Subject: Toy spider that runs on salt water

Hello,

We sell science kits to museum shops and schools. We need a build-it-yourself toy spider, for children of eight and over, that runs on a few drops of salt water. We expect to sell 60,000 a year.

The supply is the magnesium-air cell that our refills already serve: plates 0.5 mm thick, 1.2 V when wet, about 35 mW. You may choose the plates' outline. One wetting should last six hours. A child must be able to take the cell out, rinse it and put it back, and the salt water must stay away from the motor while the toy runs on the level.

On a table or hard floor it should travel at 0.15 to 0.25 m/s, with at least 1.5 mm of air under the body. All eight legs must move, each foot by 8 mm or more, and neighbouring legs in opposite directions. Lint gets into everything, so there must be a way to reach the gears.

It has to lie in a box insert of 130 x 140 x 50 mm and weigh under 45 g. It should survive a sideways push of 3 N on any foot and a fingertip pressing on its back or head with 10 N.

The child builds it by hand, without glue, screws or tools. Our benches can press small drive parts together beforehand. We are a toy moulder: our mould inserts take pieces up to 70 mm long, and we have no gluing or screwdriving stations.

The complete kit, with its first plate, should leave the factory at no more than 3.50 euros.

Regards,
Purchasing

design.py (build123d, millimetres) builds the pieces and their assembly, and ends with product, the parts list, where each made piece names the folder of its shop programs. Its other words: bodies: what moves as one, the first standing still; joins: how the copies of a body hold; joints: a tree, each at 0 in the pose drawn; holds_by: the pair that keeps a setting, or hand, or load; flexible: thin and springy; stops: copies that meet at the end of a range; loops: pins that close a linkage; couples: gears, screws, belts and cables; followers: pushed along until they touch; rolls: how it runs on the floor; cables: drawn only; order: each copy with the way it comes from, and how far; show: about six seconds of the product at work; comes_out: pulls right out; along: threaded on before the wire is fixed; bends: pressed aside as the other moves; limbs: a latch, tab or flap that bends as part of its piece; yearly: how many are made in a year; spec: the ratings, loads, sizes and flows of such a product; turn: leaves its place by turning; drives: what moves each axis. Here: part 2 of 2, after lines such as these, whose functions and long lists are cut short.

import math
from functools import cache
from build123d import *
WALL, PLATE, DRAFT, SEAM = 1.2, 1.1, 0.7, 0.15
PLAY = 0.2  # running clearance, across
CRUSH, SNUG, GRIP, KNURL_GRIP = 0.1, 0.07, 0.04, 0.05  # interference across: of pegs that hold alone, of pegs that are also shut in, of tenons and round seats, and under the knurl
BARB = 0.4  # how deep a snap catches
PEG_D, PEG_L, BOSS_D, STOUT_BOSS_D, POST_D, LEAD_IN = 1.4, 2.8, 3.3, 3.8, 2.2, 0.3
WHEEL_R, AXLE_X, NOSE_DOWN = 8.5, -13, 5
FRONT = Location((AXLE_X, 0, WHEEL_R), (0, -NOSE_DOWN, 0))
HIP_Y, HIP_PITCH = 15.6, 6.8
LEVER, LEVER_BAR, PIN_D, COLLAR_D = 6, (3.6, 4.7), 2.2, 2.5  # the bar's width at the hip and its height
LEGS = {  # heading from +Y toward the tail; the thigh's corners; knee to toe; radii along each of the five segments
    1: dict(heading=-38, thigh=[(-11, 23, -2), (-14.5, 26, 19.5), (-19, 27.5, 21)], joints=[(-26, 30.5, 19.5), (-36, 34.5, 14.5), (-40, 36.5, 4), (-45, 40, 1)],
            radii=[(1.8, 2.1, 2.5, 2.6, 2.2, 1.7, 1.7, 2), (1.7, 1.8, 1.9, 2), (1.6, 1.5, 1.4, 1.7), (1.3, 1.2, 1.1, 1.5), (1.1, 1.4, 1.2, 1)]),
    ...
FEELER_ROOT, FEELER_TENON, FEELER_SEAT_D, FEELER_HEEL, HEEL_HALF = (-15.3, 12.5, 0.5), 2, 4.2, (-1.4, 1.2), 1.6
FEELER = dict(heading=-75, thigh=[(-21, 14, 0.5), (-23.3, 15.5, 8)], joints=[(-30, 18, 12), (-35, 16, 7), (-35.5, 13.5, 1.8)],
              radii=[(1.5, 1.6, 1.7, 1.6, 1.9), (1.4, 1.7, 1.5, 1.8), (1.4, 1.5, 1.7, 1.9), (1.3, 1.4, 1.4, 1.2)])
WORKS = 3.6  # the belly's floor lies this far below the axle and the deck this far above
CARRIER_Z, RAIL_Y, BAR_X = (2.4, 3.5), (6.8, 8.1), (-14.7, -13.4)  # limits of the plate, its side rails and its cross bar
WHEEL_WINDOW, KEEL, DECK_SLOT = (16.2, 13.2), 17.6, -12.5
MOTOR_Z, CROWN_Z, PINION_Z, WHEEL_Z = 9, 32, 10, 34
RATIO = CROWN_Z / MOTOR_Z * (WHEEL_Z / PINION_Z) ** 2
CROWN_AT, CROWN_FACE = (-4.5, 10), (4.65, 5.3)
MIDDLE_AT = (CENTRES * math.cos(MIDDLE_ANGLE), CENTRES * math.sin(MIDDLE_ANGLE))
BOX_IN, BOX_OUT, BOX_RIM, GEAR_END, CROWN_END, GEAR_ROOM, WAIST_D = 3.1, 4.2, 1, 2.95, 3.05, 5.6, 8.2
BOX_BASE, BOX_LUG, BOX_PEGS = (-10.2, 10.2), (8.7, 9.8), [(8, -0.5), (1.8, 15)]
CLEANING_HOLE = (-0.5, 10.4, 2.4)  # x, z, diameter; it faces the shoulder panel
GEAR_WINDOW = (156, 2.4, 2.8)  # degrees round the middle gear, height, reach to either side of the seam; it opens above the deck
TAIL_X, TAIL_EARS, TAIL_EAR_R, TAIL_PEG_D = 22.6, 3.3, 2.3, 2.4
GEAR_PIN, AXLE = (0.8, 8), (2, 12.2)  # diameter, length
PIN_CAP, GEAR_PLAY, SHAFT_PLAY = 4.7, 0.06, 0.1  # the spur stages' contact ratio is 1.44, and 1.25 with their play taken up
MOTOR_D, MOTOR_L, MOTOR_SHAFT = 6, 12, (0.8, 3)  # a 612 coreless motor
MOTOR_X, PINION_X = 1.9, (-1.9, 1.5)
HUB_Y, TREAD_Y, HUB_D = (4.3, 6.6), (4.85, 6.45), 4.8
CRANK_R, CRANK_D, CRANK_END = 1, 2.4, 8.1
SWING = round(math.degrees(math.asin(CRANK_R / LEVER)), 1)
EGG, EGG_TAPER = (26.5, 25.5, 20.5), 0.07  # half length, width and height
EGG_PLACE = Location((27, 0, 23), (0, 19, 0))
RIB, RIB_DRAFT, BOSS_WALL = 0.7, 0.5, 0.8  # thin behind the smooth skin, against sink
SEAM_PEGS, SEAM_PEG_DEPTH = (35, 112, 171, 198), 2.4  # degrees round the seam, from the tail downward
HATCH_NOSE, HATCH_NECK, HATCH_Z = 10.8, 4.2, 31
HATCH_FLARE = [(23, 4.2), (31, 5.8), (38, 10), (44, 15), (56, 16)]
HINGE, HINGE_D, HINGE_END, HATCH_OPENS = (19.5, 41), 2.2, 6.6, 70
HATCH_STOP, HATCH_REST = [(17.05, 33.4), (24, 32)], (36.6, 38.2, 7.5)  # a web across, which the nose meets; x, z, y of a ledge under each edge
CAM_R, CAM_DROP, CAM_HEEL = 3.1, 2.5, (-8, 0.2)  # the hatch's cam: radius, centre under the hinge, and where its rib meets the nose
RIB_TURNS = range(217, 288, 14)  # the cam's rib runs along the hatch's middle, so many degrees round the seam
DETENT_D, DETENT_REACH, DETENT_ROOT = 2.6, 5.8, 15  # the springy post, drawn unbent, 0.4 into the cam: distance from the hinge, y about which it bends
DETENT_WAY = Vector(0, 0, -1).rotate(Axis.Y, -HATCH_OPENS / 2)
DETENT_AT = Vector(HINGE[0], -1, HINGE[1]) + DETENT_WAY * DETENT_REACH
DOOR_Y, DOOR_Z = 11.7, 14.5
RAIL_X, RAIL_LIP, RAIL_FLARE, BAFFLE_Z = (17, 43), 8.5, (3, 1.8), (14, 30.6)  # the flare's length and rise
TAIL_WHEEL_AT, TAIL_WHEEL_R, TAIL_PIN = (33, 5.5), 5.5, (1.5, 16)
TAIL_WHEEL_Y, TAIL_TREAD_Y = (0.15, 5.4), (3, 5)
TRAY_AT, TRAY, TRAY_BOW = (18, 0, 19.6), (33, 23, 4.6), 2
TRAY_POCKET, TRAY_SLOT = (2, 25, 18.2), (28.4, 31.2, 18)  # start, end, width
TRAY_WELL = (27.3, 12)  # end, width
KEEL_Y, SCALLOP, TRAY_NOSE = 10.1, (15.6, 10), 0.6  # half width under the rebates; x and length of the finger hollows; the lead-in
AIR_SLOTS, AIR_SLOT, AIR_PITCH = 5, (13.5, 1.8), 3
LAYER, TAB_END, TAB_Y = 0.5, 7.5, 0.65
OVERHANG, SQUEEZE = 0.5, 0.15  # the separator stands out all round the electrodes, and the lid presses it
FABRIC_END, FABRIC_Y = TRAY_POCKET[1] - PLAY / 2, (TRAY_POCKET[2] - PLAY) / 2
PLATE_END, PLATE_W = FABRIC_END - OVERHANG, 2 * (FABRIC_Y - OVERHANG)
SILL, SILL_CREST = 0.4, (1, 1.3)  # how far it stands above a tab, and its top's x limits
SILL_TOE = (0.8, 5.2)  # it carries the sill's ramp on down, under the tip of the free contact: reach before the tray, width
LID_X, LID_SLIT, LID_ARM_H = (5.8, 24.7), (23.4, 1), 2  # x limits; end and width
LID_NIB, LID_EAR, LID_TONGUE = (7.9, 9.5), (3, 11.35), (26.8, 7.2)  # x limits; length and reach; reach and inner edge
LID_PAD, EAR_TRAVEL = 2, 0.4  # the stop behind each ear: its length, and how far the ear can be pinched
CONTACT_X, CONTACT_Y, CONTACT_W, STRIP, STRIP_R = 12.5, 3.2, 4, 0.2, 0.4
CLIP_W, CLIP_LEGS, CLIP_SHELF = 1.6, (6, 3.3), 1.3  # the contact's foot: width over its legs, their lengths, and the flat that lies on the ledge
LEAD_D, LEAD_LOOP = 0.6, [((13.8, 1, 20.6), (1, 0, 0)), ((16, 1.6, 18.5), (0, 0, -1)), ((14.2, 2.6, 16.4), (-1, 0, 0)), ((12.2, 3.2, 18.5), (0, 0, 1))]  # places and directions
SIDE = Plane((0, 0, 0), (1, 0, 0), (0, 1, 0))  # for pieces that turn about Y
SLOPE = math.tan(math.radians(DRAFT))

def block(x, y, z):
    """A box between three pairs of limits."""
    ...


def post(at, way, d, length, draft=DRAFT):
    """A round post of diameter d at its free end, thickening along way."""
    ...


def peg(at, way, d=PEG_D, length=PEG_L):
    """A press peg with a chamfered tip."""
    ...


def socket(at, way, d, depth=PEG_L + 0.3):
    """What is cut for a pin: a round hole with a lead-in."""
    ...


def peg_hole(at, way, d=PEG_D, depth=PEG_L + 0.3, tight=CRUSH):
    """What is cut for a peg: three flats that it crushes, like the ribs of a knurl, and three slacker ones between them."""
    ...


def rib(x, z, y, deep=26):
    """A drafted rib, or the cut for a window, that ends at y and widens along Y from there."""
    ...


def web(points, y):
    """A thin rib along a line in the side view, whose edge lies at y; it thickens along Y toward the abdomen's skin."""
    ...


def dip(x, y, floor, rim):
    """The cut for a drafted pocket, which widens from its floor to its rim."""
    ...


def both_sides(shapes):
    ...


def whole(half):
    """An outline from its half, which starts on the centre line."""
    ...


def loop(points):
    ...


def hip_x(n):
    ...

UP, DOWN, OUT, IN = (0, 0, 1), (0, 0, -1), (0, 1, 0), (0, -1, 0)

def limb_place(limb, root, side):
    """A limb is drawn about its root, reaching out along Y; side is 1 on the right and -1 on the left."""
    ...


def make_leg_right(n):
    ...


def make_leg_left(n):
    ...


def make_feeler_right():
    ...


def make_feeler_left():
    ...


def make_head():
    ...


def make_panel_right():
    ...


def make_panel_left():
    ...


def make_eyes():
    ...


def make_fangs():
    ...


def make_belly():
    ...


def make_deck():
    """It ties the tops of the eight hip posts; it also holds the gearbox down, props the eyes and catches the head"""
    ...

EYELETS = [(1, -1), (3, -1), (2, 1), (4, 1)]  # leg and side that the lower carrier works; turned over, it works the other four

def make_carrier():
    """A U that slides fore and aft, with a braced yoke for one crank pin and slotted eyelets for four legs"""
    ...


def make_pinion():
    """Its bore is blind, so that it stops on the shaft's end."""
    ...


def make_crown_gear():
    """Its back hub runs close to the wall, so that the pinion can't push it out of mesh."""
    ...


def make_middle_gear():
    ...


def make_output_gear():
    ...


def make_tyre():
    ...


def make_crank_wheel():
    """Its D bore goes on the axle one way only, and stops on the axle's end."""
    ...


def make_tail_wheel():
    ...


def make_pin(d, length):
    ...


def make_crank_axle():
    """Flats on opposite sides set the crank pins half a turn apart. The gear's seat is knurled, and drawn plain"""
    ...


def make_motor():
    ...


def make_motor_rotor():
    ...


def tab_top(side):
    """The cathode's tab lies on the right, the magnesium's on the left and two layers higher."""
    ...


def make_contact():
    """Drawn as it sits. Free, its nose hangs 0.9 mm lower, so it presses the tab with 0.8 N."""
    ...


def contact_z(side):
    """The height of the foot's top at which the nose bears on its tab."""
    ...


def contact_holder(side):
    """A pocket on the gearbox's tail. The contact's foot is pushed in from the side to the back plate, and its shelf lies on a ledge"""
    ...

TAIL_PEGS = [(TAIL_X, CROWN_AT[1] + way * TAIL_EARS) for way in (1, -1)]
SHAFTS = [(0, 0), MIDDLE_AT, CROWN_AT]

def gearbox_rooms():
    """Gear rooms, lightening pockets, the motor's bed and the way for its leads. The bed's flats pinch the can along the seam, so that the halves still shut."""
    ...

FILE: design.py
@cache
def gearbox_half():
    """The right half, shut round the gears but for a cleaning hole and half of the window across the seam. Belly and deck keep the halves together; the abdomen closes round the tail on two pegs a side"""
    with BuildPart() as half:
        under, top = -WORKS - PLATE, CROWN_AT[1] + BOX_OUT
        with BuildSketch(Plane.XZ):
            Polygon((BOX_BASE[0], -WORKS), (-KEEL / 2, -WORKS), (-KEEL / 2, under), (KEEL / 2, under), (KEEL / 2, -WORKS), (BOX_BASE[1], -WORKS),
                    (BOX_BASE[1], top), (CROWN_AT[0], top), (BOX_BASE[0], MIDDLE_AT[1]), align=None)
        extrude(amount=BOX_OUT, dir=OUT, taper=DRAFT)
        add(Solid.make_cylinder(WAIST_D / 2, TAIL_X + 1, Plane((0, 0, CROWN_AT[1]), DOWN, (1, 0, 0)), 180))
        add([post((x, BOX_OUT, z), IN, 2 * (GEAR_ROOM + BOX_RIM), BOX_OUT) for x, z in SHAFTS])
        add([post((x, BOX_OUT, z), IN, 2 * TAIL_EAR_R, BOX_OUT) for x, z in (*TAIL_PEGS, BOX_PEGS[1])])
        add([block((way * BOX_LUG[0], way * BOX_LUG[1]), (BOX_OUT, BOX_OUT + 1.5), (WORKS - PLATE, WORKS)) for way in (1, -1)])
        add([post((x, PIN_CAP, z), IN, BOSS_D, PIN_CAP - BOX_IN) for x, z in SHAFTS[1:]])
        add(gearbox_rooms(), mode=Mode.SUBTRACT)
        add(socket((0, BOX_IN, 0), OUT, AXLE[0] + GEAR_PLAY), mode=Mode.SUBTRACT)
        # the gear pins sit in their sockets without play
        add([socket((x, BOX_IN, z), OUT, GEAR_PIN[0], (GEAR_PIN[1] + PLAY) / 2 - BOX_IN) for x, z in SHAFTS[1:]], mode=Mode.SUBTRACT)
        add([peg((x, BOX_OUT, z), OUT, TAIL_PEG_D) for x, z in TAIL_PEGS])
        add(post((CLEANING_HOLE[0], BOX_OUT, CLEANING_HOLE[1]), IN, CLEANING_HOLE[2], WALL, 0), mode=Mode.SUBTRACT)
        turn, height, reach = GEAR_WINDOW
        window = rib((GEAR_ROOM - 1, GEAR_ROOM + 2 * BOX_RIM), (-height / 2, height / 2), reach, -reach - 1)
        add(window.moved(Location((MIDDLE_AT[0], 0, MIDDLE_AT[1]), (0, -turn, 0))), mode=Mode.SUBTRACT)
    return half.part


def make_gearbox_right():
    with BuildPart() as half:
        add(gearbox_half())
        add(contact_holder(1).cut(*gearbox_rooms()))
        add([peg_hole((x, 0, z), OUT, tight=SNUG) for x, z in BOX_PEGS], mode=Mode.SUBTRACT)
    return half.part


def make_gearbox_left():
    with BuildPart() as half:
        add(gearbox_half().mirror(Plane.XZ))
        add(contact_holder(-1).cut(*gearbox_rooms()).mirror(Plane.XZ))
        add([peg((x, 0, z), OUT) for x, z in BOX_PEGS])
    return half.part


# ---------------------------------------------------------------- abdomen
def egg_point(turn, lift=0, depth=0):
    """A point so deep under the skin: turn runs round the seam, lift from the seam to the flank."""
    a, b, c = (size - depth for size in EGG)
    along, across = math.cos(lift) * math.cos(turn), math.sin(lift)
    return (EGG_PLACE * Pos(a * (along - EGG_TAPER * across**2), b * across, -c * math.cos(lift) * math.sin(turn) * (1 - EGG_TAPER * along))).position


@cache
def egg(depth=0):
    lifts = [math.radians(87) * (k / 10.5 - 1) for k in range(22)]
    return Solid.make_loft([loop([egg_point(math.radians(105 + 22.5 * k), lift, depth) for k in range(16)]) for lift in lifts])


@cache
def egg_wall():
    return egg() - egg(WALL)


def hatch_prism(inset):
    """The hatch's outline seen from above, from its rear edge up."""
    neck, flare = HATCH_NECK - inset, [(x + inset, y - inset) for x, y in HATCH_FLARE]
    with BuildPart() as prism:
        with BuildSketch(Plane.XY.offset(HATCH_Z + inset)) as outline:
            with BuildLine():
                Polyline((HATCH_NOSE + inset, 0), (HATCH_NOSE + inset, neck), flare[0])
                Spline(*flare[:-1], tangents=[(1, 0), (1, 0.8)])
                Polyline(*flare[-2:], (flare[-1][0], 0))
                mirror(about=Plane.XZ)
            make_face()
            fillet(outline.vertices().group_by(Axis.X)[0].filter_by(lambda v: abs(v.Y) > 1), 2.8 - inset)
        extrude(amount=30, dir=UP)
    return prism.part


def abdomen_openings():
    """Hatch, tray door, waist and tail wheel well."""
    x, z = TAIL_WHEEL_AT
    hatch = hatch_prism(0).split(Plane((0, 0, HATCH_Z + 0.01), z_dir=(0, -SLOPE, 1)))
    door = rib((40, 80), (DOOR_Z, HATCH_Z + 1), DOOR_Y, -DOOR_Y - 1)
    waist = post((0, 0, CROWN_AT[1]), (1, 0, 0), WAIST_D + 2 * SEAM, TAIL_X, 0).moved(FRONT)
    well = rib((x - TAIL_WHEEL_R - 0.3, x + TAIL_WHEEL_R + 0.3), (-25, z + 2), TAIL_WHEEL_Y[1] + PLAY, -TAIL_WHEEL_Y[1] - 1)
    return [hatch, door, waist, well]


def seam_pegs(depth=SEAM_PEG_DEPTH):
    return [egg_point(math.radians(turn), 0, depth) for turn in SEAM_PEGS]


def cored_boss(at, d, hole):
    """A thin-walled boss for a peg of diameter d; behind its hole it is cored on down to the skin."""
    core = post(at, OUT, d - 2 * CRUSH, EGG[1], -DRAFT)
    return post(at, OUT, d + 2 * BOSS_WALL, EGG[1]) - hole - core


def tray_guides():
    """The lower rail runs in the tray's rebate; the upper one reaches further in, so that an upturned tray doesn't pass.
    Both flare toward the door, where baffles shut the room above and below them. A rib across ends the travel."""
    (start, end), (run, rise), guides = RAIL_X, RAIL_FLARE, []
    low, high = TRAY_AT[2] + PLATE - PLAY / 4 - RIB / 2, TRAY_AT[2] + TRAY[2] + PLAY + RIB / 2
    for z, way, lip, reach in ((low, -1, KEEL_Y + PLAY, BAFFLE_Z[0]), (high, 1, RAIL_LIP, BAFFLE_Z[1])):
        guides += [web([(start, z), (end, z), (end + run, z + way * rise)], lip), web([(end - 2, z), (end - 2, reach)], lip + 0.1)]
    stop = TRAY_AT[0] - PLAY / 4 - RIB / 2
    return [*guides, web([(stop, low - PLATE), (stop, high)], RAIL_LIP - 0.5)]


def abdomen_half(side):
    """Drawn as the right half; side sets its seam's bosses or pegs, and the height of the fin that shuts the contact in."""
    wheel_at = (TAIL_WHEEL_AT[0], TAIL_WHEEL_Y[1] + PLAY, TAIL_WHEEL_AT[1])
    hinge_at = (HINGE[0], HATCH_NECK, HINGE[1])
    ears = [(FRONT * Pos(x, BOX_OUT, z)).position for x, z in TAIL_PEGS]
    with BuildPart() as inside:
        add(tray_guides())
        # the hatch's hinge, stop and rest
        add(cored_boss(hinge_at, HINGE_D + PLAY, socket(hinge_at, OUT, HINGE_D + PLAY, HINGE_END + PLAY - HATCH_NECK)))
        add([web([(HINGE[0], HINGE[1] + HINGE_D - BOSS_WALL), (HINGE[0], HINGE[1] + 6)], HATCH_NECK + 0.1), web(HATCH_STOP, 0)])
        add(rib((HATCH_REST[0] - RIB, HATCH_REST[0]), (HATCH_REST[1] - 3, HATCH_REST[1]), HATCH_REST[2]))
        # bosses for the gearbox's tail and the tail pin, the contact's fin, and the seam's bosses or stems
        add([*(cored_boss(at, TAIL_PEG_D, socket(at, OUT, TAIL_PEG_D - GRIP, PEG_L + PLAY / 2)) for at in ears), post(wheel_at, OUT, TAIL_PIN[0] + 2 * BOSS_WALL, EGG[1])])
        add(web([(ears[0].X + TAIL_EAR_R - BOSS_WALL, ears[0].Z + RIB), (CONTACT_X + CLIP_W, contact_z(side) - WALL)], CONTACT_Y + CONTACT_W / 2 + PLAY / 2))
        for at, skin in zip(seam_pegs(), seam_pegs(0)):
            if side > 0:
                add(cored_boss(at, PEG_D, peg_hole(at, OUT)))
            else:
                add([post(at, OUT, PEG_D + 2 * CRUSH, EGG[1]), web([(at.X, at.Z), (skin.X, skin.Z)], 0)])
        add(egg(WALL / 2), mode=Mode.INTERSECT)
    with BuildPart() as half:
        add(egg_wall())
        split(bisect_by=Plane.XZ, keep=Keep.BOTTOM)
        add(abdomen_openings(), mode=Mode.SUBTRACT)
        add(inside.part)
        add(socket(wheel_at, OUT, TAIL_PIN[0] + SHAFT_PLAY / 2, (TAIL_PIN[1] + PLAY) / 2 - wheel_at[1]), mode=Mode.SUBTRACT)
    return half.part


def make_abdomen_right():
    with BuildPart() as half:
        add(abdomen_half(1))
        add(post(DETENT_AT, OUT, DETENT_D, EGG[1]) & egg(WALL / 2))
    return half.part


def make_abdomen_left():
    with BuildPart() as half:
        add(abdomen_half(-1).mirror(Plane.XZ))
        add([peg(at, OUT) for at in seam_pegs()])
    return half.part


def make_hatch():
    """A rib stiffens it and ends in a cam, which goes over centre on a springy post and holds it shut or open"""
    root = [(p.X - HINGE[0], p.Z - HINGE[1]) for p in (egg_point(math.radians(turn), 0, WALL / 2) for turn in RIB_TURNS)]
    with BuildPart() as cam:
        with BuildSketch(Plane((HINGE[0], 0, HINGE[1]), (1, 0, 0), IN)):
            with BuildLine():
                Spline(*root)
                Polyline(root[-1], (root[-1][0], root[-1][1] - WALL / 2), (CAM_R, -CAM_DROP))
                ThreePointArc((CAM_R, -CAM_DROP), (0, -CAM_DROP - CAM_R), (-CAM_R, -CAM_DROP))
                Polyline((-CAM_R, -CAM_DROP), CAM_HEEL, root[0])
            make_face()
        extrude(amount=WALL, both=True)
        add(dip((0, 2 * EGG[0]), (-PLATE / 2, PLATE / 2), HINGE[1] - DETENT_REACH, HINGE[1] + 6), mode=Mode.INTERSECT)
    with BuildPart() as lug:
        with BuildSketch(Plane.XZ):
            with Locations(HINGE):
                Circle(HINGE_D / 2 + PLAY)
                Rectangle(HINGE_D + 2 * PLAY, 6, align=(Align.CENTER, Align.MIN))
        extrude(amount=HATCH_NECK, both=True)
        add(egg(WALL / 2), mode=Mode.INTERSECT)
    with BuildPart() as hatch:
        add(egg_wall())
        add(lug.part)
        add(hatch_prism(PLAY), mode=Mode.INTERSECT)
        add(cam.part)
        add([peg((HINGE[0], 0, HINGE[1]), way, HINGE_D, HINGE_END) for way in (OUT, IN)])
    return hatch.part


# ---------------------------------------------------------------- the cell, drawn from the tray's inner end
LID_Z = tab_top(-1), tab_top(-1) + PLATE
DAM_Z = LID_Z[0] - PLAY  # the wet pocket's wall is whole up to here

def lid_windows():
    """Windows from below, outside the wet pocket's wall, leave a lip for each of the lid's nibs and tongues."""
    nib = dip((LID_NIB[0] - PLAY, LID_NIB[1] + PLAY), (KEEL_Y + 0.06, TRAY[1]), LID_Z[1], -1)
    tongue = dip((TRAY_POCKET[1] + 1, TRAY_WELL[0]), (LID_TONGUE[1] - PLAY, TRAY_POCKET[2] / 2), LID_Z[1], -1)
    return both_sides([nib, tongue])


def rebates(reach=TRAY[1]):
    """The cut for the step along each lower edge, which runs on a rail."""
    return both_sides([block((-reach, TRAY[0] + reach), (KEEL_Y, reach), (-1, PLATE))])


def make_tray():
    length, width, height = TRAY
    start, end, room = TRAY_POCKET
    with BuildPart() as tray:
        with BuildSketch() as outline:
            with BuildLine():
                Polyline((length - TRAY_BOW, width / 2), (0, width / 2), (0, -width / 2), (length - TRAY_BOW, -width / 2))
                ThreePointArc((length - TRAY_BOW, -width / 2), (length, 0), (length - TRAY_BOW, width / 2))
            make_face()
            fillet(outline.vertices(), 2)
        extrude(amount=height, taper=1.5 * DRAFT)
        # rebates for the rails, a lead-in on the nose, and a hollow in each flank for a fingertip
        add(rebates(), mode=Mode.SUBTRACT)
        with BuildSketch(Plane.XZ):
            Polygon((0, height - TRAY_NOSE), (2 * TRAY_NOSE, height), (0, height), align=None)
        extrude(amount=width, both=True, mode=Mode.SUBTRACT)
        depth = width / 2 - KEEL_Y - 0.1
        r = ((SCALLOP[1] / 2) ** 2 + depth**2) / 2 / depth
        add(both_sides([post((SCALLOP[0], width / 2 - depth + r, 0), UP, 2 * r, height)]), mode=Mode.SUBTRACT)
        # the grip's slot
        with BuildSketch(Plane.XY.offset(height)) as slot:
            with BuildLine():
                x, y = TRAY_SLOT[0], TRAY_SLOT[2] / 2
                Polyline((x + 1.6, y), (x, y), (x, -y), (x + 1.6, -y))
                ThreePointArc((x + 1.6, -y), (TRAY_SLOT[1], 0), (x + 1.6, y))
            make_face()
            fillet(slot.vertices(), 0.5)
        extrude(amount=height, dir=DOWN, taper=1.5 * DRAFT, mode=Mode.SUBTRACT)
        # a bed for the cathode, wider room for the separator, a well for the brine, and a bay for each tab behind a sill that its contact must ride over
        bed = (PLATE_W + PLAY) / 2
        add(dip((TAB_END - PLAY / 2, PLATE_END + PLAY / 2), (-bed, bed), PLATE, height), mode=Mode.SUBTRACT)
        add(dip((TAB_END - OVERHANG - PLAY / 2, end), (-room / 2, room / 2), PLATE + LAYER, height), mode=Mode.SUBTRACT)
        add(dip((end - 1, TRAY_WELL[0]), (-TRAY_WELL[1] / 2, TRAY_WELL[1] / 2), PLATE + LAYER, height), mode=Mode.SUBTRACT)
        for side in (1, -1):
            sill, seat = tab_top(side) + SILL, tab_top(side) - LAYER
            with BuildSketch(Plane.XZ, mode=Mode.PRIVATE) as profile:
                Polygon((0, sill - TRAY_NOSE), *((x, sill) for x in SILL_CREST), (start, seat + LAYER), (start, seat), (TAB_END, seat), (TAB_END, height), (0, height), align=None)
            bay = extrude(profile.sketch, width, both=True, mode=Mode.PRIVATE)
            add(bay & dip((-1, end), sorted((side * PLATE / 2, side * bed)), PLATE, height), mode=Mode.SUBTRACT)
            with BuildSketch(Plane.XZ.offset(-side * CONTACT_Y)):
                toe, crest = -SILL_TOE[0], SILL_CREST[0]
                Polygon((toe, 0), (crest, 0), (crest, sill), (toe, sill - TRAY_NOSE * (crest - toe) / crest), align=None)
            extrude(amount=SILL_TOE[1] / 2, both=True)
        # air slots inside a flat land, on which the lid presses the cathode's PTFE face; brine doesn't creep through there
        with BuildSketch():
            with Locations(((TAB_END + PLATE_END) / 2, 0)), GridLocations(AIR_PITCH, 0, AIR_SLOTS, 1):
                SlotOverall(*AIR_SLOT, rotation=90)
        extrude(amount=PLATE, mode=Mode.SUBTRACT)
        # notches for the lid's ears, nibs and tongues, and the lips over them
        ear = block((SCALLOP[0] - LID_EAR[0] / 2 - PLAY, SCALLOP[0] + LID_EAR[0] / 2 + PLAY), (FABRIC_Y, width), (DAM_Z, height))
        nib = block((LID_NIB[0] - PLAY, LID_NIB[1] + PLAY), (FABRIC_Y, KEEL_Y + 0.1), (DAM_Z, height))
        tongue = block((end - 1, end + 1.05), (LID_TONGUE[1] - PLAY, room / 2), (DAM_Z, height))
        add([*both_sides([ear, nib, tongue]), *lid_windows()], mode=Mode.SUBTRACT)
    return tray.part


def make_tray_lid():
    """Its tongues are tucked under the tray's rear lips, and the nibs on the tips of two spring arms snap under the front ones.
    The ears stand 1.1 proud in the tray's hollows; pinching each by 0.2 frees it. Two lips shut the wet pocket off from the tabs"""
    (low, high), (front, rear), (root, slit) = LID_Z, LID_X, LID_SLIT
    arm, lip_end, lip_y = FABRIC_Y - PLATE, TAB_END - OVERHANG - PLAY / 2, (TAB_Y, PLATE_W / 2)
    with BuildPart() as lid:
        with BuildSketch(Plane.XY.offset(low)):
            half = [(TAB_END - OVERHANG + PLAY, 0), (TAB_END - OVERHANG + PLAY, lip_y[0]), (front, lip_y[0]), (front, lip_y[1]), (lip_end, lip_y[1]), (lip_end, arm - slit),
                    (root, arm - slit), (root, FABRIC_Y), (LID_TONGUE[0], FABRIC_Y), LID_TONGUE, (rear, LID_TONGUE[1]), (rear, 0)]
            Polygon(*whole(half)[::-1], align=None)
            with Locations((SCALLOP[0] + LID_PAD / 2, 0)):
                Rectangle(LID_PAD, 2 * (arm - EAR_TRAVEL))
        extrude(amount=PLATE, dir=UP)
        add(block((front, lip_end), lip_y, (tab_top(1), low)))
        with BuildSketch(Plane.XY.offset(low)):
            with Locations((LID_NIB[0], arm)):
                Rectangle(rear - LID_NIB[0], PLATE, align=Align.MIN)
            with Locations((SCALLOP[0], arm)):
                RectangleRounded(LID_EAR[0], LID_EAR[1] - arm, LEAD_IN, align=(Align.CENTER, Align.MIN))
            mirror(about=Plane.XZ)
        extrude(amount=LID_ARM_H)
        with BuildSketch(Plane.YZ.offset(LID_NIB[0])):
            tip = KEEL_Y + 0.1 + BARB
            Polygon((FABRIC_Y, low), (tip - BARB - PLAY, low), (tip, high - LEAD_IN), (tip, high), (FABRIC_Y, high), align=None)
            mirror(about=Plane.YZ)
        extrude(amount=LID_NIB[1] - LID_NIB[0], dir=(1, 0, 0))
    return lid.part


def make_electrode(side):
    tab, edge = TRAY_POCKET[0] + PLAY, side * PLATE_W / 2
    with BuildPart() as sheet:
        with BuildSketch() as outline:
            Polygon((tab, edge), (tab, side * TAB_Y), (TAB_END, side * TAB_Y), (TAB_END, -edge), (PLATE_END, -edge), (PLATE_END, edge), align=None)
            fillet(outline.vertices(), 0.4)
        extrude(amount=LAYER, dir=UP)
    return sheet.part


SEPARATOR_R, WICK_Y = 0.5, (TRAY_WELL[1] - PLAY) / 2
SEPARATOR = whole([(TAB_END - OVERHANG, FABRIC_Y), (FABRIC_END, FABRIC_Y), (FABRIC_END, WICK_Y), (TRAY_WELL[0] - PLAY, WICK_Y)])[::-1]


def make_separator():
    """Nonwoven; its tongue lies in the tray's well and wicks the brine between the electrodes."""
    with BuildPart() as fabric:
        with BuildSketch() as outline:
            Polygon(*SEPARATOR, align=None)
            fillet(outline.vertices(), SEPARATOR_R)
        extrude(amount=LAYER, dir=UP)
    return fabric.part


# ---------------------------------------------------------------- places
def mesh_angle(angle, teeth, at, mate_teeth, mate_at):
    """How far the mate is turned to mesh with a gear that is turned by angle."""
    line = math.degrees(math.atan2(at[1] - mate_at[1], mate_at[0] - at[0]))
    return line + 180 + (180 - (angle - line) * teeth) / mate_teeth


def on_shaft(at, angle=0, y=0):
    return FRONT * Pos(at[0], y, at[1]) * SIDE.location * Rot(0, 0, angle)


def contact_place(side):
    return Pos(CONTACT_X, side * CONTACT_Y, contact_z(side))


def leg_place(n, side):
    return FRONT * limb_place(LEGS[n], (hip_x(n), HIP_Y, 0), side)


MIDDLE_TURN = mesh_angle(0, WHEEL_Z, (0, 0), PINION_Z, MIDDLE_AT)
CROWN_TURN = mesh_angle(MIDDLE_TURN, WHEEL_Z, MIDDLE_AT, PINION_Z, CROWN_AT)
MOTOR_AXIS = FRONT * Plane((0, 0, CROWN_AT[1]), IN, (1, 0, 0)).location
MOTOR_PLACE = MOTOR_AXIS * Pos(0, 0, MOTOR_X) * Rot(180, 0, 0)
TAIL_AXIS = Pos(TAIL_WHEEL_AT[0], 0, TAIL_WHEEL_AT[1]) * SIDE.location
CELL, OVER = Pos(*TRAY_AT), Rot(180, 0, 0)

if __name__ == "__main__":
    carrier, crank_wheel, tyre, tail_wheel = make_carrier(), make_crank_wheel(), make_tyre(), make_tail_wheel()
    contact, gear_pin = make_contact(), make_pin(*GEAR_PIN)
    assembly = Compound(children=[
        FRONT * make_belly(),  # Belly-1
        FRONT * make_deck(),  # Deck-1
        FRONT * make_head(),  # Head-1
        FRONT * make_eyes(),  # Eyes-1
        FRONT * make_fangs(),  # Fangs-1
        FRONT * make_panel_left(),  # Left panel-1
        FRONT * make_panel_right(),  # Right panel-1
        FRONT * limb_place(FEELER, FEELER_ROOT, -1) * make_feeler_left(),  # Left feeler-1
        FRONT * limb_place(FEELER, FEELER_ROOT, 1) * make_feeler_right(),  # Right feeler-1
        leg_place(1, -1) * make_leg_left(1),  # Left first leg-1
        leg_place(2, -1) * make_leg_left(2),  # Left second leg-1
        leg_place(3, -1) * make_leg_left(3),  # Left third leg-1
        leg_place(4, -1) * make_leg_left(4),  # Left fourth leg-1
        leg_place(1, 1) * make_leg_right(1),  # Right first leg-1
        leg_place(2, 1) * make_leg_right(2),  # Right second leg-1
        leg_place(3, 1) * make_leg_right(3),  # Right third leg-1
        leg_place(4, 1) * make_leg_right(4),  # Right fourth leg-1
        FRONT * carrier,  # Leg carrier-1
        FRONT * OVER * carrier,  # Leg carrier-2
        FRONT * make_gearbox_left(),  # Left gearbox half-1
        FRONT * make_gearbox_right(),  # Right gearbox half-1
        MOTOR_PLACE * make_motor(),  # Motor-1
        MOTOR_PLACE * make_motor_rotor(),  # Motor rotor-1
        MOTOR_AXIS * Rot(0, 0, (180 + CROWN_TURN * CROWN_Z) / MOTOR_Z) * make_pinion(),  # Pinion-1
        on_shaft(CROWN_AT, CROWN_TURN) * make_crown_gear(),  # Crown gear-1
        on_shaft(MIDDLE_AT, MIDDLE_TURN) * make_middle_gear(),  # Middle gear-1
        on_shaft((0, 0)) * make_output_gear(),  # Output gear-1
        *[on_shaft(at, y=-GEAR_PIN[1] / 2) * gear_pin for at in (CROWN_AT, MIDDLE_AT)],  # Gear pin
        on_shaft((0, 0)) * make_crank_axle(),  # Crank axle-1
        on_shaft((0, 0)) * OVER * crank_wheel,  # Crank wheel-1
        on_shaft((0, 0)) * crank_wheel,  # Crank wheel-2
        *[on_shaft((0, 0), y=side * sum(TREAD_Y) / 2) * tyre for side in (-1, 1)],  # Tyre
        Location() * make_abdomen_left(),  # Left abdomen half-1
        Location() * make_abdomen_right(),  # Right abdomen half-1
        Location() * make_hatch(),  # Hatch-1
        *[contact_place(side) * contact for side in (-1, 1)],  # Contact
        TAIL_AXIS * Pos(0, 0, -TAIL_PIN[1] / 2) * make_pin(*TAIL_PIN),  # Tail pin-1
        *[TAIL_AXIS * turn * tail_wheel for turn in (OVER, Location())],  # Tail wheel
        CELL * make_tray(),  # Tray-1
        CELL * Pos(0, 0, PLATE) * make_electrode(1),  # Air cathode-1
        CELL * Pos(0, 0, PLATE + LAYER) * make_separator(),  # Separator-1
        CELL * Pos(0, 0, tab_top(-1) - LAYER) * make_electrode(-1),  # Magnesium sheet-1
        CELL * make_tray_lid(),  # Tray lid-1
    ])


def world(x, y, z):
    return tuple((FRONT * Pos(x, y, z)).position)


def heading(x, y, z):
    return tuple(Vector(x, y, z).rotate(Axis.Y, -NOSE_DOWN))


# The translucent pieces are of clear ABS (MABS), which bears the cell's alkaline brine
BLACK, RED, WHITE = ("ABS", "#26282b plastic"), ("ABS", "#d0202a translucent plastic"), ("acetal (POM)", "white plastic")
SIDES = {-1: "Left", 1: "Right"}
LEG_NAMES = {(n, side): f"{SIDES[side]} {nth} leg" for side in SIDES for n, nth in zip(LEGS, ("first", "second", "third", "fourth"))}
MOULDED = {
    **dict.fromkeys(["Belly", "Head", "Fangs", *(f"{side} {piece}" for side in SIDES.values() for piece in ("panel", "feeler", "gearbox half", "abdomen half")), *LEG_NAMES.values()], BLACK),
    **dict.fromkeys(["Eyes", "Hatch", "Tray", "Tray lid"], RED),
    **dict.fromkeys(["Leg carrier", "Pinion", "Crown gear", "Middle gear", "Output gear"], WHITE),
    **dict.fromkeys(["Crank wheel", "Tail wheel"], ("acetal (POM)", "#d0202a plastic")),
    "Deck": ("ABS", "#d0202a plastic"),
}
MOTOR = "coreless DC motor 6 x 12, 1.5 V 0.05 W, 9000 rpm, with two leads"
MOTOR_RPM, MOTOR_TORQUE, MOTOR_STALL, GEARING = 9000, 0.00002, 0.00007, 0.65  # N m at the cell's 30 and 80 mA; efficiency of three stages
carrier_of = lambda n, side: "lower carrier" if (n, side) in EYELETS else "upper carrier"

product = {
    "name": "Salt water powered spider",
    "yearly": 60000,
    "pieces": {
        **{name: {"folder": name.lower().replace(" ", "_"), "material": material, "finish": finish} for name, (material, finish) in MOULDED.items()},
        "Crank axle": {"folder": "crank_axle", "material": "stainless steel 304", "finish": "stainless steel"},
        "Contact": {"folder": "contact", "material": "phosphor bronze", "finish": "nickel", "flexible": True},
        "Separator": {"folder": "separator", "material": "fabric", "finish": "white fabric"},
        "Tyre": {"bought": "rubber ring 13 x 1.5, NBR 70", "material": "rubber NBR", "finish": "black rubber"},
        "Gear pin": {"bought": "ISO2338 0.8x8"},
        "Tail pin": {"bought": "ISO2338 1.5x16", "material": "stainless steel 304", "finish": "stainless steel"},
        "Motor": {"bought": MOTOR, "finish": "nickel", "material": "steel", "grams": 1.4},
        "Motor rotor": {"bought": MOTOR, "finish": "steel", "material": "steel", "grams": 0.05},
        "Air cathode": {"bought": "air cathode sheet, carbon on nickel mesh with a PTFE barrier, 0.5 thick", "finish": "#3a3a3a carbon", "material": "nickel", "grams": 0.3},
        # The 1.2 V is that of the whole wet stack, of which this sheet is only the minus pole
        "Magnesium sheet": {"bought": "magnesium-air cell refill, AZ31 anode 0.5 thick, 1.2 V", "finish": "aluminium", "material": "magnesium", "grams": 0.3},
    },
    "bodies": {
        "frame": ["Belly-1"],
        "crank": ["Crank axle-1", "Output gear-1", "Crank wheel-1", "Crank wheel-2", "Tyre-1", "Tyre-2"],
        "middle gear": ["Middle gear-1"],
        "crown gear": ["Crown gear-1"],
        "rotor": ["Motor rotor-1", "Pinion-1"],
        "lower carrier": ["Leg carrier-1"],
        "upper carrier": ["Leg carrier-2"],
        **{name.lower(): [f"{name}-1"] for name in LEG_NAMES.values()},
        "left tail wheel": ["Tail wheel-1"],
        "right tail wheel": ["Tail wheel-2"],
        "hatch": ["Hatch-1"],
        "tray": ["Tray-1", "Air cathode-1", "Separator-1", "Magnesium sheet-1", "Tray lid-1"],
    },
    # The gearbox is shut in between belly and deck, and the motor in the gearbox; each is also pinched a little in its seat
    "joins": [[a, b, "press"] for a, b in [
        ("Pinion-1", "Motor rotor-1"), ("Output gear-1", "Crank axle-1"), ("Crank wheel-1", "Crank axle-1"), ("Crank wheel-2", "Crank axle-1"),
        ("Left gearbox half-1", "Right gearbox half-1"), ("Deck-1", "Belly-1"), ("Head-1", "Deck-1"), ("Eyes-1", "Head-1"), ("Fangs-1", "Belly-1"),
        ("Left abdomen half-1", "Right abdomen half-1"),
        *((f"{side} abdomen half-1", f"{side} gearbox half-1") for side in SIDES.values()),
        *((f"{side} panel-1", "Deck-1") for side in SIDES.values()),
        *((f"{side} feeler-1", "Belly-1") for side in SIDES.values()),
    ]] + [
        ["Deck-1", "Belly-1", "snap"], ["Head-1", "Deck-1", "snap"], ["Tray lid-1", "Tray-1", "snap"],
        ["Tyre-1", "Crank wheel-1", "press"], ["Tyre-2", "Crank wheel-2", "press"],
    ],
    "joints": [
        {"name": "crank", "type": "hinge", "on": "frame", "moves": "crank", "at": world(0, 0, 0), "axis": IN},
        {"name": "middle gear", "type": "hinge", "on": "frame", "moves": "middle gear", "at": world(MIDDLE_AT[0], 0, MIDDLE_AT[1]), "axis": IN},
        {"name": "crown gear", "type": "hinge", "on": "frame", "moves": "crown gear", "at": world(CROWN_AT[0], 0, CROWN_AT[1]), "axis": IN},
        {"name": "rotor", "type": "hinge", "on": "frame", "moves": "rotor", "at": world(MOTOR_X, 0, CROWN_AT[1]), "axis": heading(-1, 0, 0)},
        *({"name": name, "type": "slide", "on": "frame", "moves": name, "at": world(0, 0, way * sum(CARRIER_Z) / 2), "axis": heading(1, 0, 0), "range": [-CRANK_R, CRANK_R]}
          for name, way in (("lower carrier", -1), ("upper carrier", 1))),
        *({"name": name.lower(), "type": "hinge", "on": "frame", "moves": name.lower(), "at": world(hip_x(n), side * HIP_Y, 0), "axis": heading(*UP), "range": [-SWING, SWING]}
          for (n, side), name in LEG_NAMES.items()),
        *({"name": name, "type": "hinge", "on": "frame", "moves": name, "at": (TAIL_WHEEL_AT[0], side * TAIL_TREAD_Y[0], TAIL_WHEEL_AT[1]), "axis": IN}
          for name, side in (("left tail wheel", -1), ("right tail wheel", 1))),
        {"name": "hatch", "type": "hinge", "on": "frame", "moves": "hatch", "at": (HINGE[0], 0, HINGE[1]), "axis": IN, "range": [0, HATCH_OPENS], "holds_by": ["Hatch-1", "hatch detent"]},
        {"name": "tray", "type": "slide", "on": "frame", "moves": "tray", "at": TRAY_AT, "axis": (1, 0, 0), "range": [0, TRAY[0]], "comes_out": True, "holds_by": ["Contact-1", "Tray-1"]},
    ],
    "limbs": [{"name": "hatch detent", "of": "Right abdomen half-1", "at": (DETENT_AT.X, DETENT_ROOT, DETENT_AT.Z), "axis": tuple(DETENT_WAY.cross(Vector(OUT))), "range": [0, 4.6],
               "box": [tuple(DETENT_AT - Vector(1.6, 0.5, 1.6)), (DETENT_AT.X + 1.6, DETENT_ROOT, DETENT_AT.Z + 1.6)]}],
    "followers": [{"joint": "hatch detent", "between": ["hatch detent", "Hatch-1"], "toward": -1}],
    "stops": [
        {"joint": "hatch", "at": 0, "between": ["Hatch-1", "Right abdomen half-1"]},
        {"joint": "hatch", "at": HATCH_OPENS, "between": ["Hatch-1", "Right abdomen half-1"]},
        {"joint": "tray", "at": 0, "between": ["Tray-1", "Right abdomen half-1"]},
    ],
    "couples": [
        {"follows": "middle gear", "drive": "crank", "ratio": -WHEEL_Z / PINION_Z, "between": ["Middle gear-1", "Output gear-1"]},
        {"follows": "crown gear", "drive": "middle gear", "ratio": -WHEEL_Z / PINION_Z, "between": ["Crown gear-1", "Middle gear-1"]},
        {"follows": "rotor", "drive": "crown gear", "ratio": CROWN_Z / MOTOR_Z, "between": ["Pinion-1", "Crown gear-1"]},
    ],
    "loops": [
        *({"between": [name, "crank"], "type": "slot", "at": world(0, side * sum(RAIL_Y) / 2, -side * CRANK_R), "axis": OUT, "along": heading(*UP)}
          for name, side in (("lower carrier", -1), ("upper carrier", 1))),
        *({"between": [carrier_of(n, side), name.lower()], "type": "slot", "axis": heading(*UP), "along": OUT,
           "at": world(hip_x(n), side * (HIP_Y - LEVER), (-1 if (n, side) in EYELETS else 1) * sum(CARRIER_Z) / 2)} for (n, side), name in LEG_NAMES.items()),
    ],
    "drives": [{"joint": "crank", "by": ["Motor-1", "Motor rotor-1"], "rated": MOTOR_TORQUE * RATIO * GEARING, "peak": MOTOR_STALL * RATIO * GEARING, "speed": MOTOR_RPM * 6 / RATIO}],
    "rolls": {"along": (-1, 0, 0), "driven_by": "crank",
              "wheels": [["crank", "Tyre-1"], ["crank", "Tyre-2"], ["left tail wheel", "Tail wheel-1"], ["right tail wheel", "Tail wheel-2"]]},
    "bends": [["Contact-1", "Tray-1"], ["Contact-2", "Tray-1"]],
    # One rail: the magnesium-air cell, 1.0 to 1.4 V, 30 mA walking and 80 mA stalled. The cathode (plus) feeds the right contact and the red
    # lead, the motor returns through the black lead and the left contact to the magnesium. There is no switch: drawing the tray opens both poles.
    # The motor comes with a contact soldered to each lead. Both ends sit on the gearbox, and the loop lets the contact into its pocket. It is PVC wire
    "cables": [{"d": LEAD_D, "finish": f"{colour} rubber", "through": [
        ["frame", world(MOTOR_X + MOTOR_L, side, CROWN_AT[1]), heading(1, 0, 0)],
        ["frame", world(TAIL_X, side, CROWN_AT[1]), heading(1, 0, 0)],
        *(["frame", (x, side * y, z), (u, side * v, w)] for (x, y, z), (u, v, w) in LEAD_LOOP),
        ["frame", (CONTACT_X - CLIP_W / 2 + STRIP + LEAD_D / 2, side * CONTACT_Y, contact_z(side) - CLIP_LEGS[0] + 1), UP],
    ]} for side, colour in ((-1, "black"), (1, "red"))],
    "order": [
        {"put": ["Belly-1"]},
        {"put": ["Leg carrier-1"], "from": heading(*UP), "travel": 15},
        {"group": "gearbox", "steps": [
            {"put": ["Right gearbox half-1"]},
            {"put": ["Gear pin-1", "Gear pin-2"], "from": IN, "travel": 12},
            {"put": ["Middle gear-1"], "from": IN, "travel": 12},
            {"group": "axle", "steps": [{"put": ["Crank axle-1"]}, {"put": ["Output gear-1"], "from": IN, "travel": 12}]},
            {"put": ["@axle"], "from": IN, "travel": 15},
            {"group": "motor", "steps": [{"put": ["Motor-1", "Motor rotor-1"]}, {"put": ["Pinion-1"], "from": heading(-1, 0, 0), "travel": 6}]},
            {"put": ["@motor"], "from": IN, "travel": 12},
            {"put": ["Crown gear-1"], "from": IN, "travel": 12},
            {"put": ["Left gearbox half-1"], "from": IN, "travel": 12},
            {"put": ["Contact-1"], "from": IN, "travel": 6},
            {"put": ["Contact-2"], "from": OUT, "travel": 6},
            {"group": "left wheel", "steps": [{"put": ["Crank wheel-1"]}, {"put": ["Tyre-1"], "from": IN, "travel": 6}]},
            {"put": ["@left wheel"], "from": IN, "travel": 8},
            {"group": "right wheel", "steps": [{"put": ["Crank wheel-2"]}, {"put": ["Tyre-2"], "from": OUT, "travel": 6}]},
            {"put": ["@right wheel"], "from": OUT, "travel": 8},
            {"put": ["Right abdomen half-1"], "from": OUT, "travel": 20},
            {"put": ["Hatch-1"], "from": IN, "travel": 25},
            *({"put": [copy], "from": IN, "travel": 18} for copy in ("Tail pin-1", "Tail wheel-2", "Tail wheel-1")),
            {"put": ["Left abdomen half-1"], "from": IN, "travel": 25},
        ]},
        {"put": ["@gearbox"], "from": heading(*UP), "travel": 20},
        {"put": [f"{name}-1" for name in LEG_NAMES.values()], "from": heading(*UP), "travel": 12},
        {"put": ["Leg carrier-2"], "from": heading(*UP), "travel": 35},
        {"put": ["Left feeler-1", "Right feeler-1", "Fangs-1"], "from": heading(*UP), "travel": 20},
        {"put": ["Deck-1"], "from": heading(*UP), "travel": 35},
        {"group": "head", "steps": [{"put": ["Head-1"]}, {"put": ["Eyes-1"], "from": heading(*DOWN), "travel": 25}]},
        {"put": ["@head"], "path": [heading(0, 0, 4.5), heading(-1.6, 0, 4.5), heading(0, 0, 26)]},
        {"put": ["Left panel-1", "Right panel-1"], "from": heading(*UP), "travel": 28},
        {"group": "cell", "steps": [
            {"put": ["Tray-1"]},
            *({"put": [layer], "from": UP, "travel": 8} for layer in ("Air cathode-1", "Separator-1", "Magnesium sheet-1")),
            {"put": ["Tray lid-1"], "turn": {"at": tuple(Vector(TRAY_AT) + (TRAY_POCKET[1] + 1, 0, LID_Z[1])), "axis": OUT, "angle": 10}, "path": [(-1.5, 0, 0.3), (0, 0, 8)]},
        ]},
        {"put": ["@cell"], "from": (1, 0, 0), "travel": 40},
    ],
    "show": [
        {"move": {"hatch": HATCH_OPENS}, "seconds": 0.6},
        {"move": {"tray": TRAY[0]}, "seconds": 0.7},
        {"move": {"tray": 0}, "seconds": 0.7},
        {"move": {"hatch": 0}, "seconds": 0.5},
        {"move": {"crank": 1440}, "seconds": 3.5, "steady": True},
    ],
    "spec": {"size": [110, 120, 45], "grams": 35, "volts": 1.2, "watts": 0.035, "run_hours": 6},
}
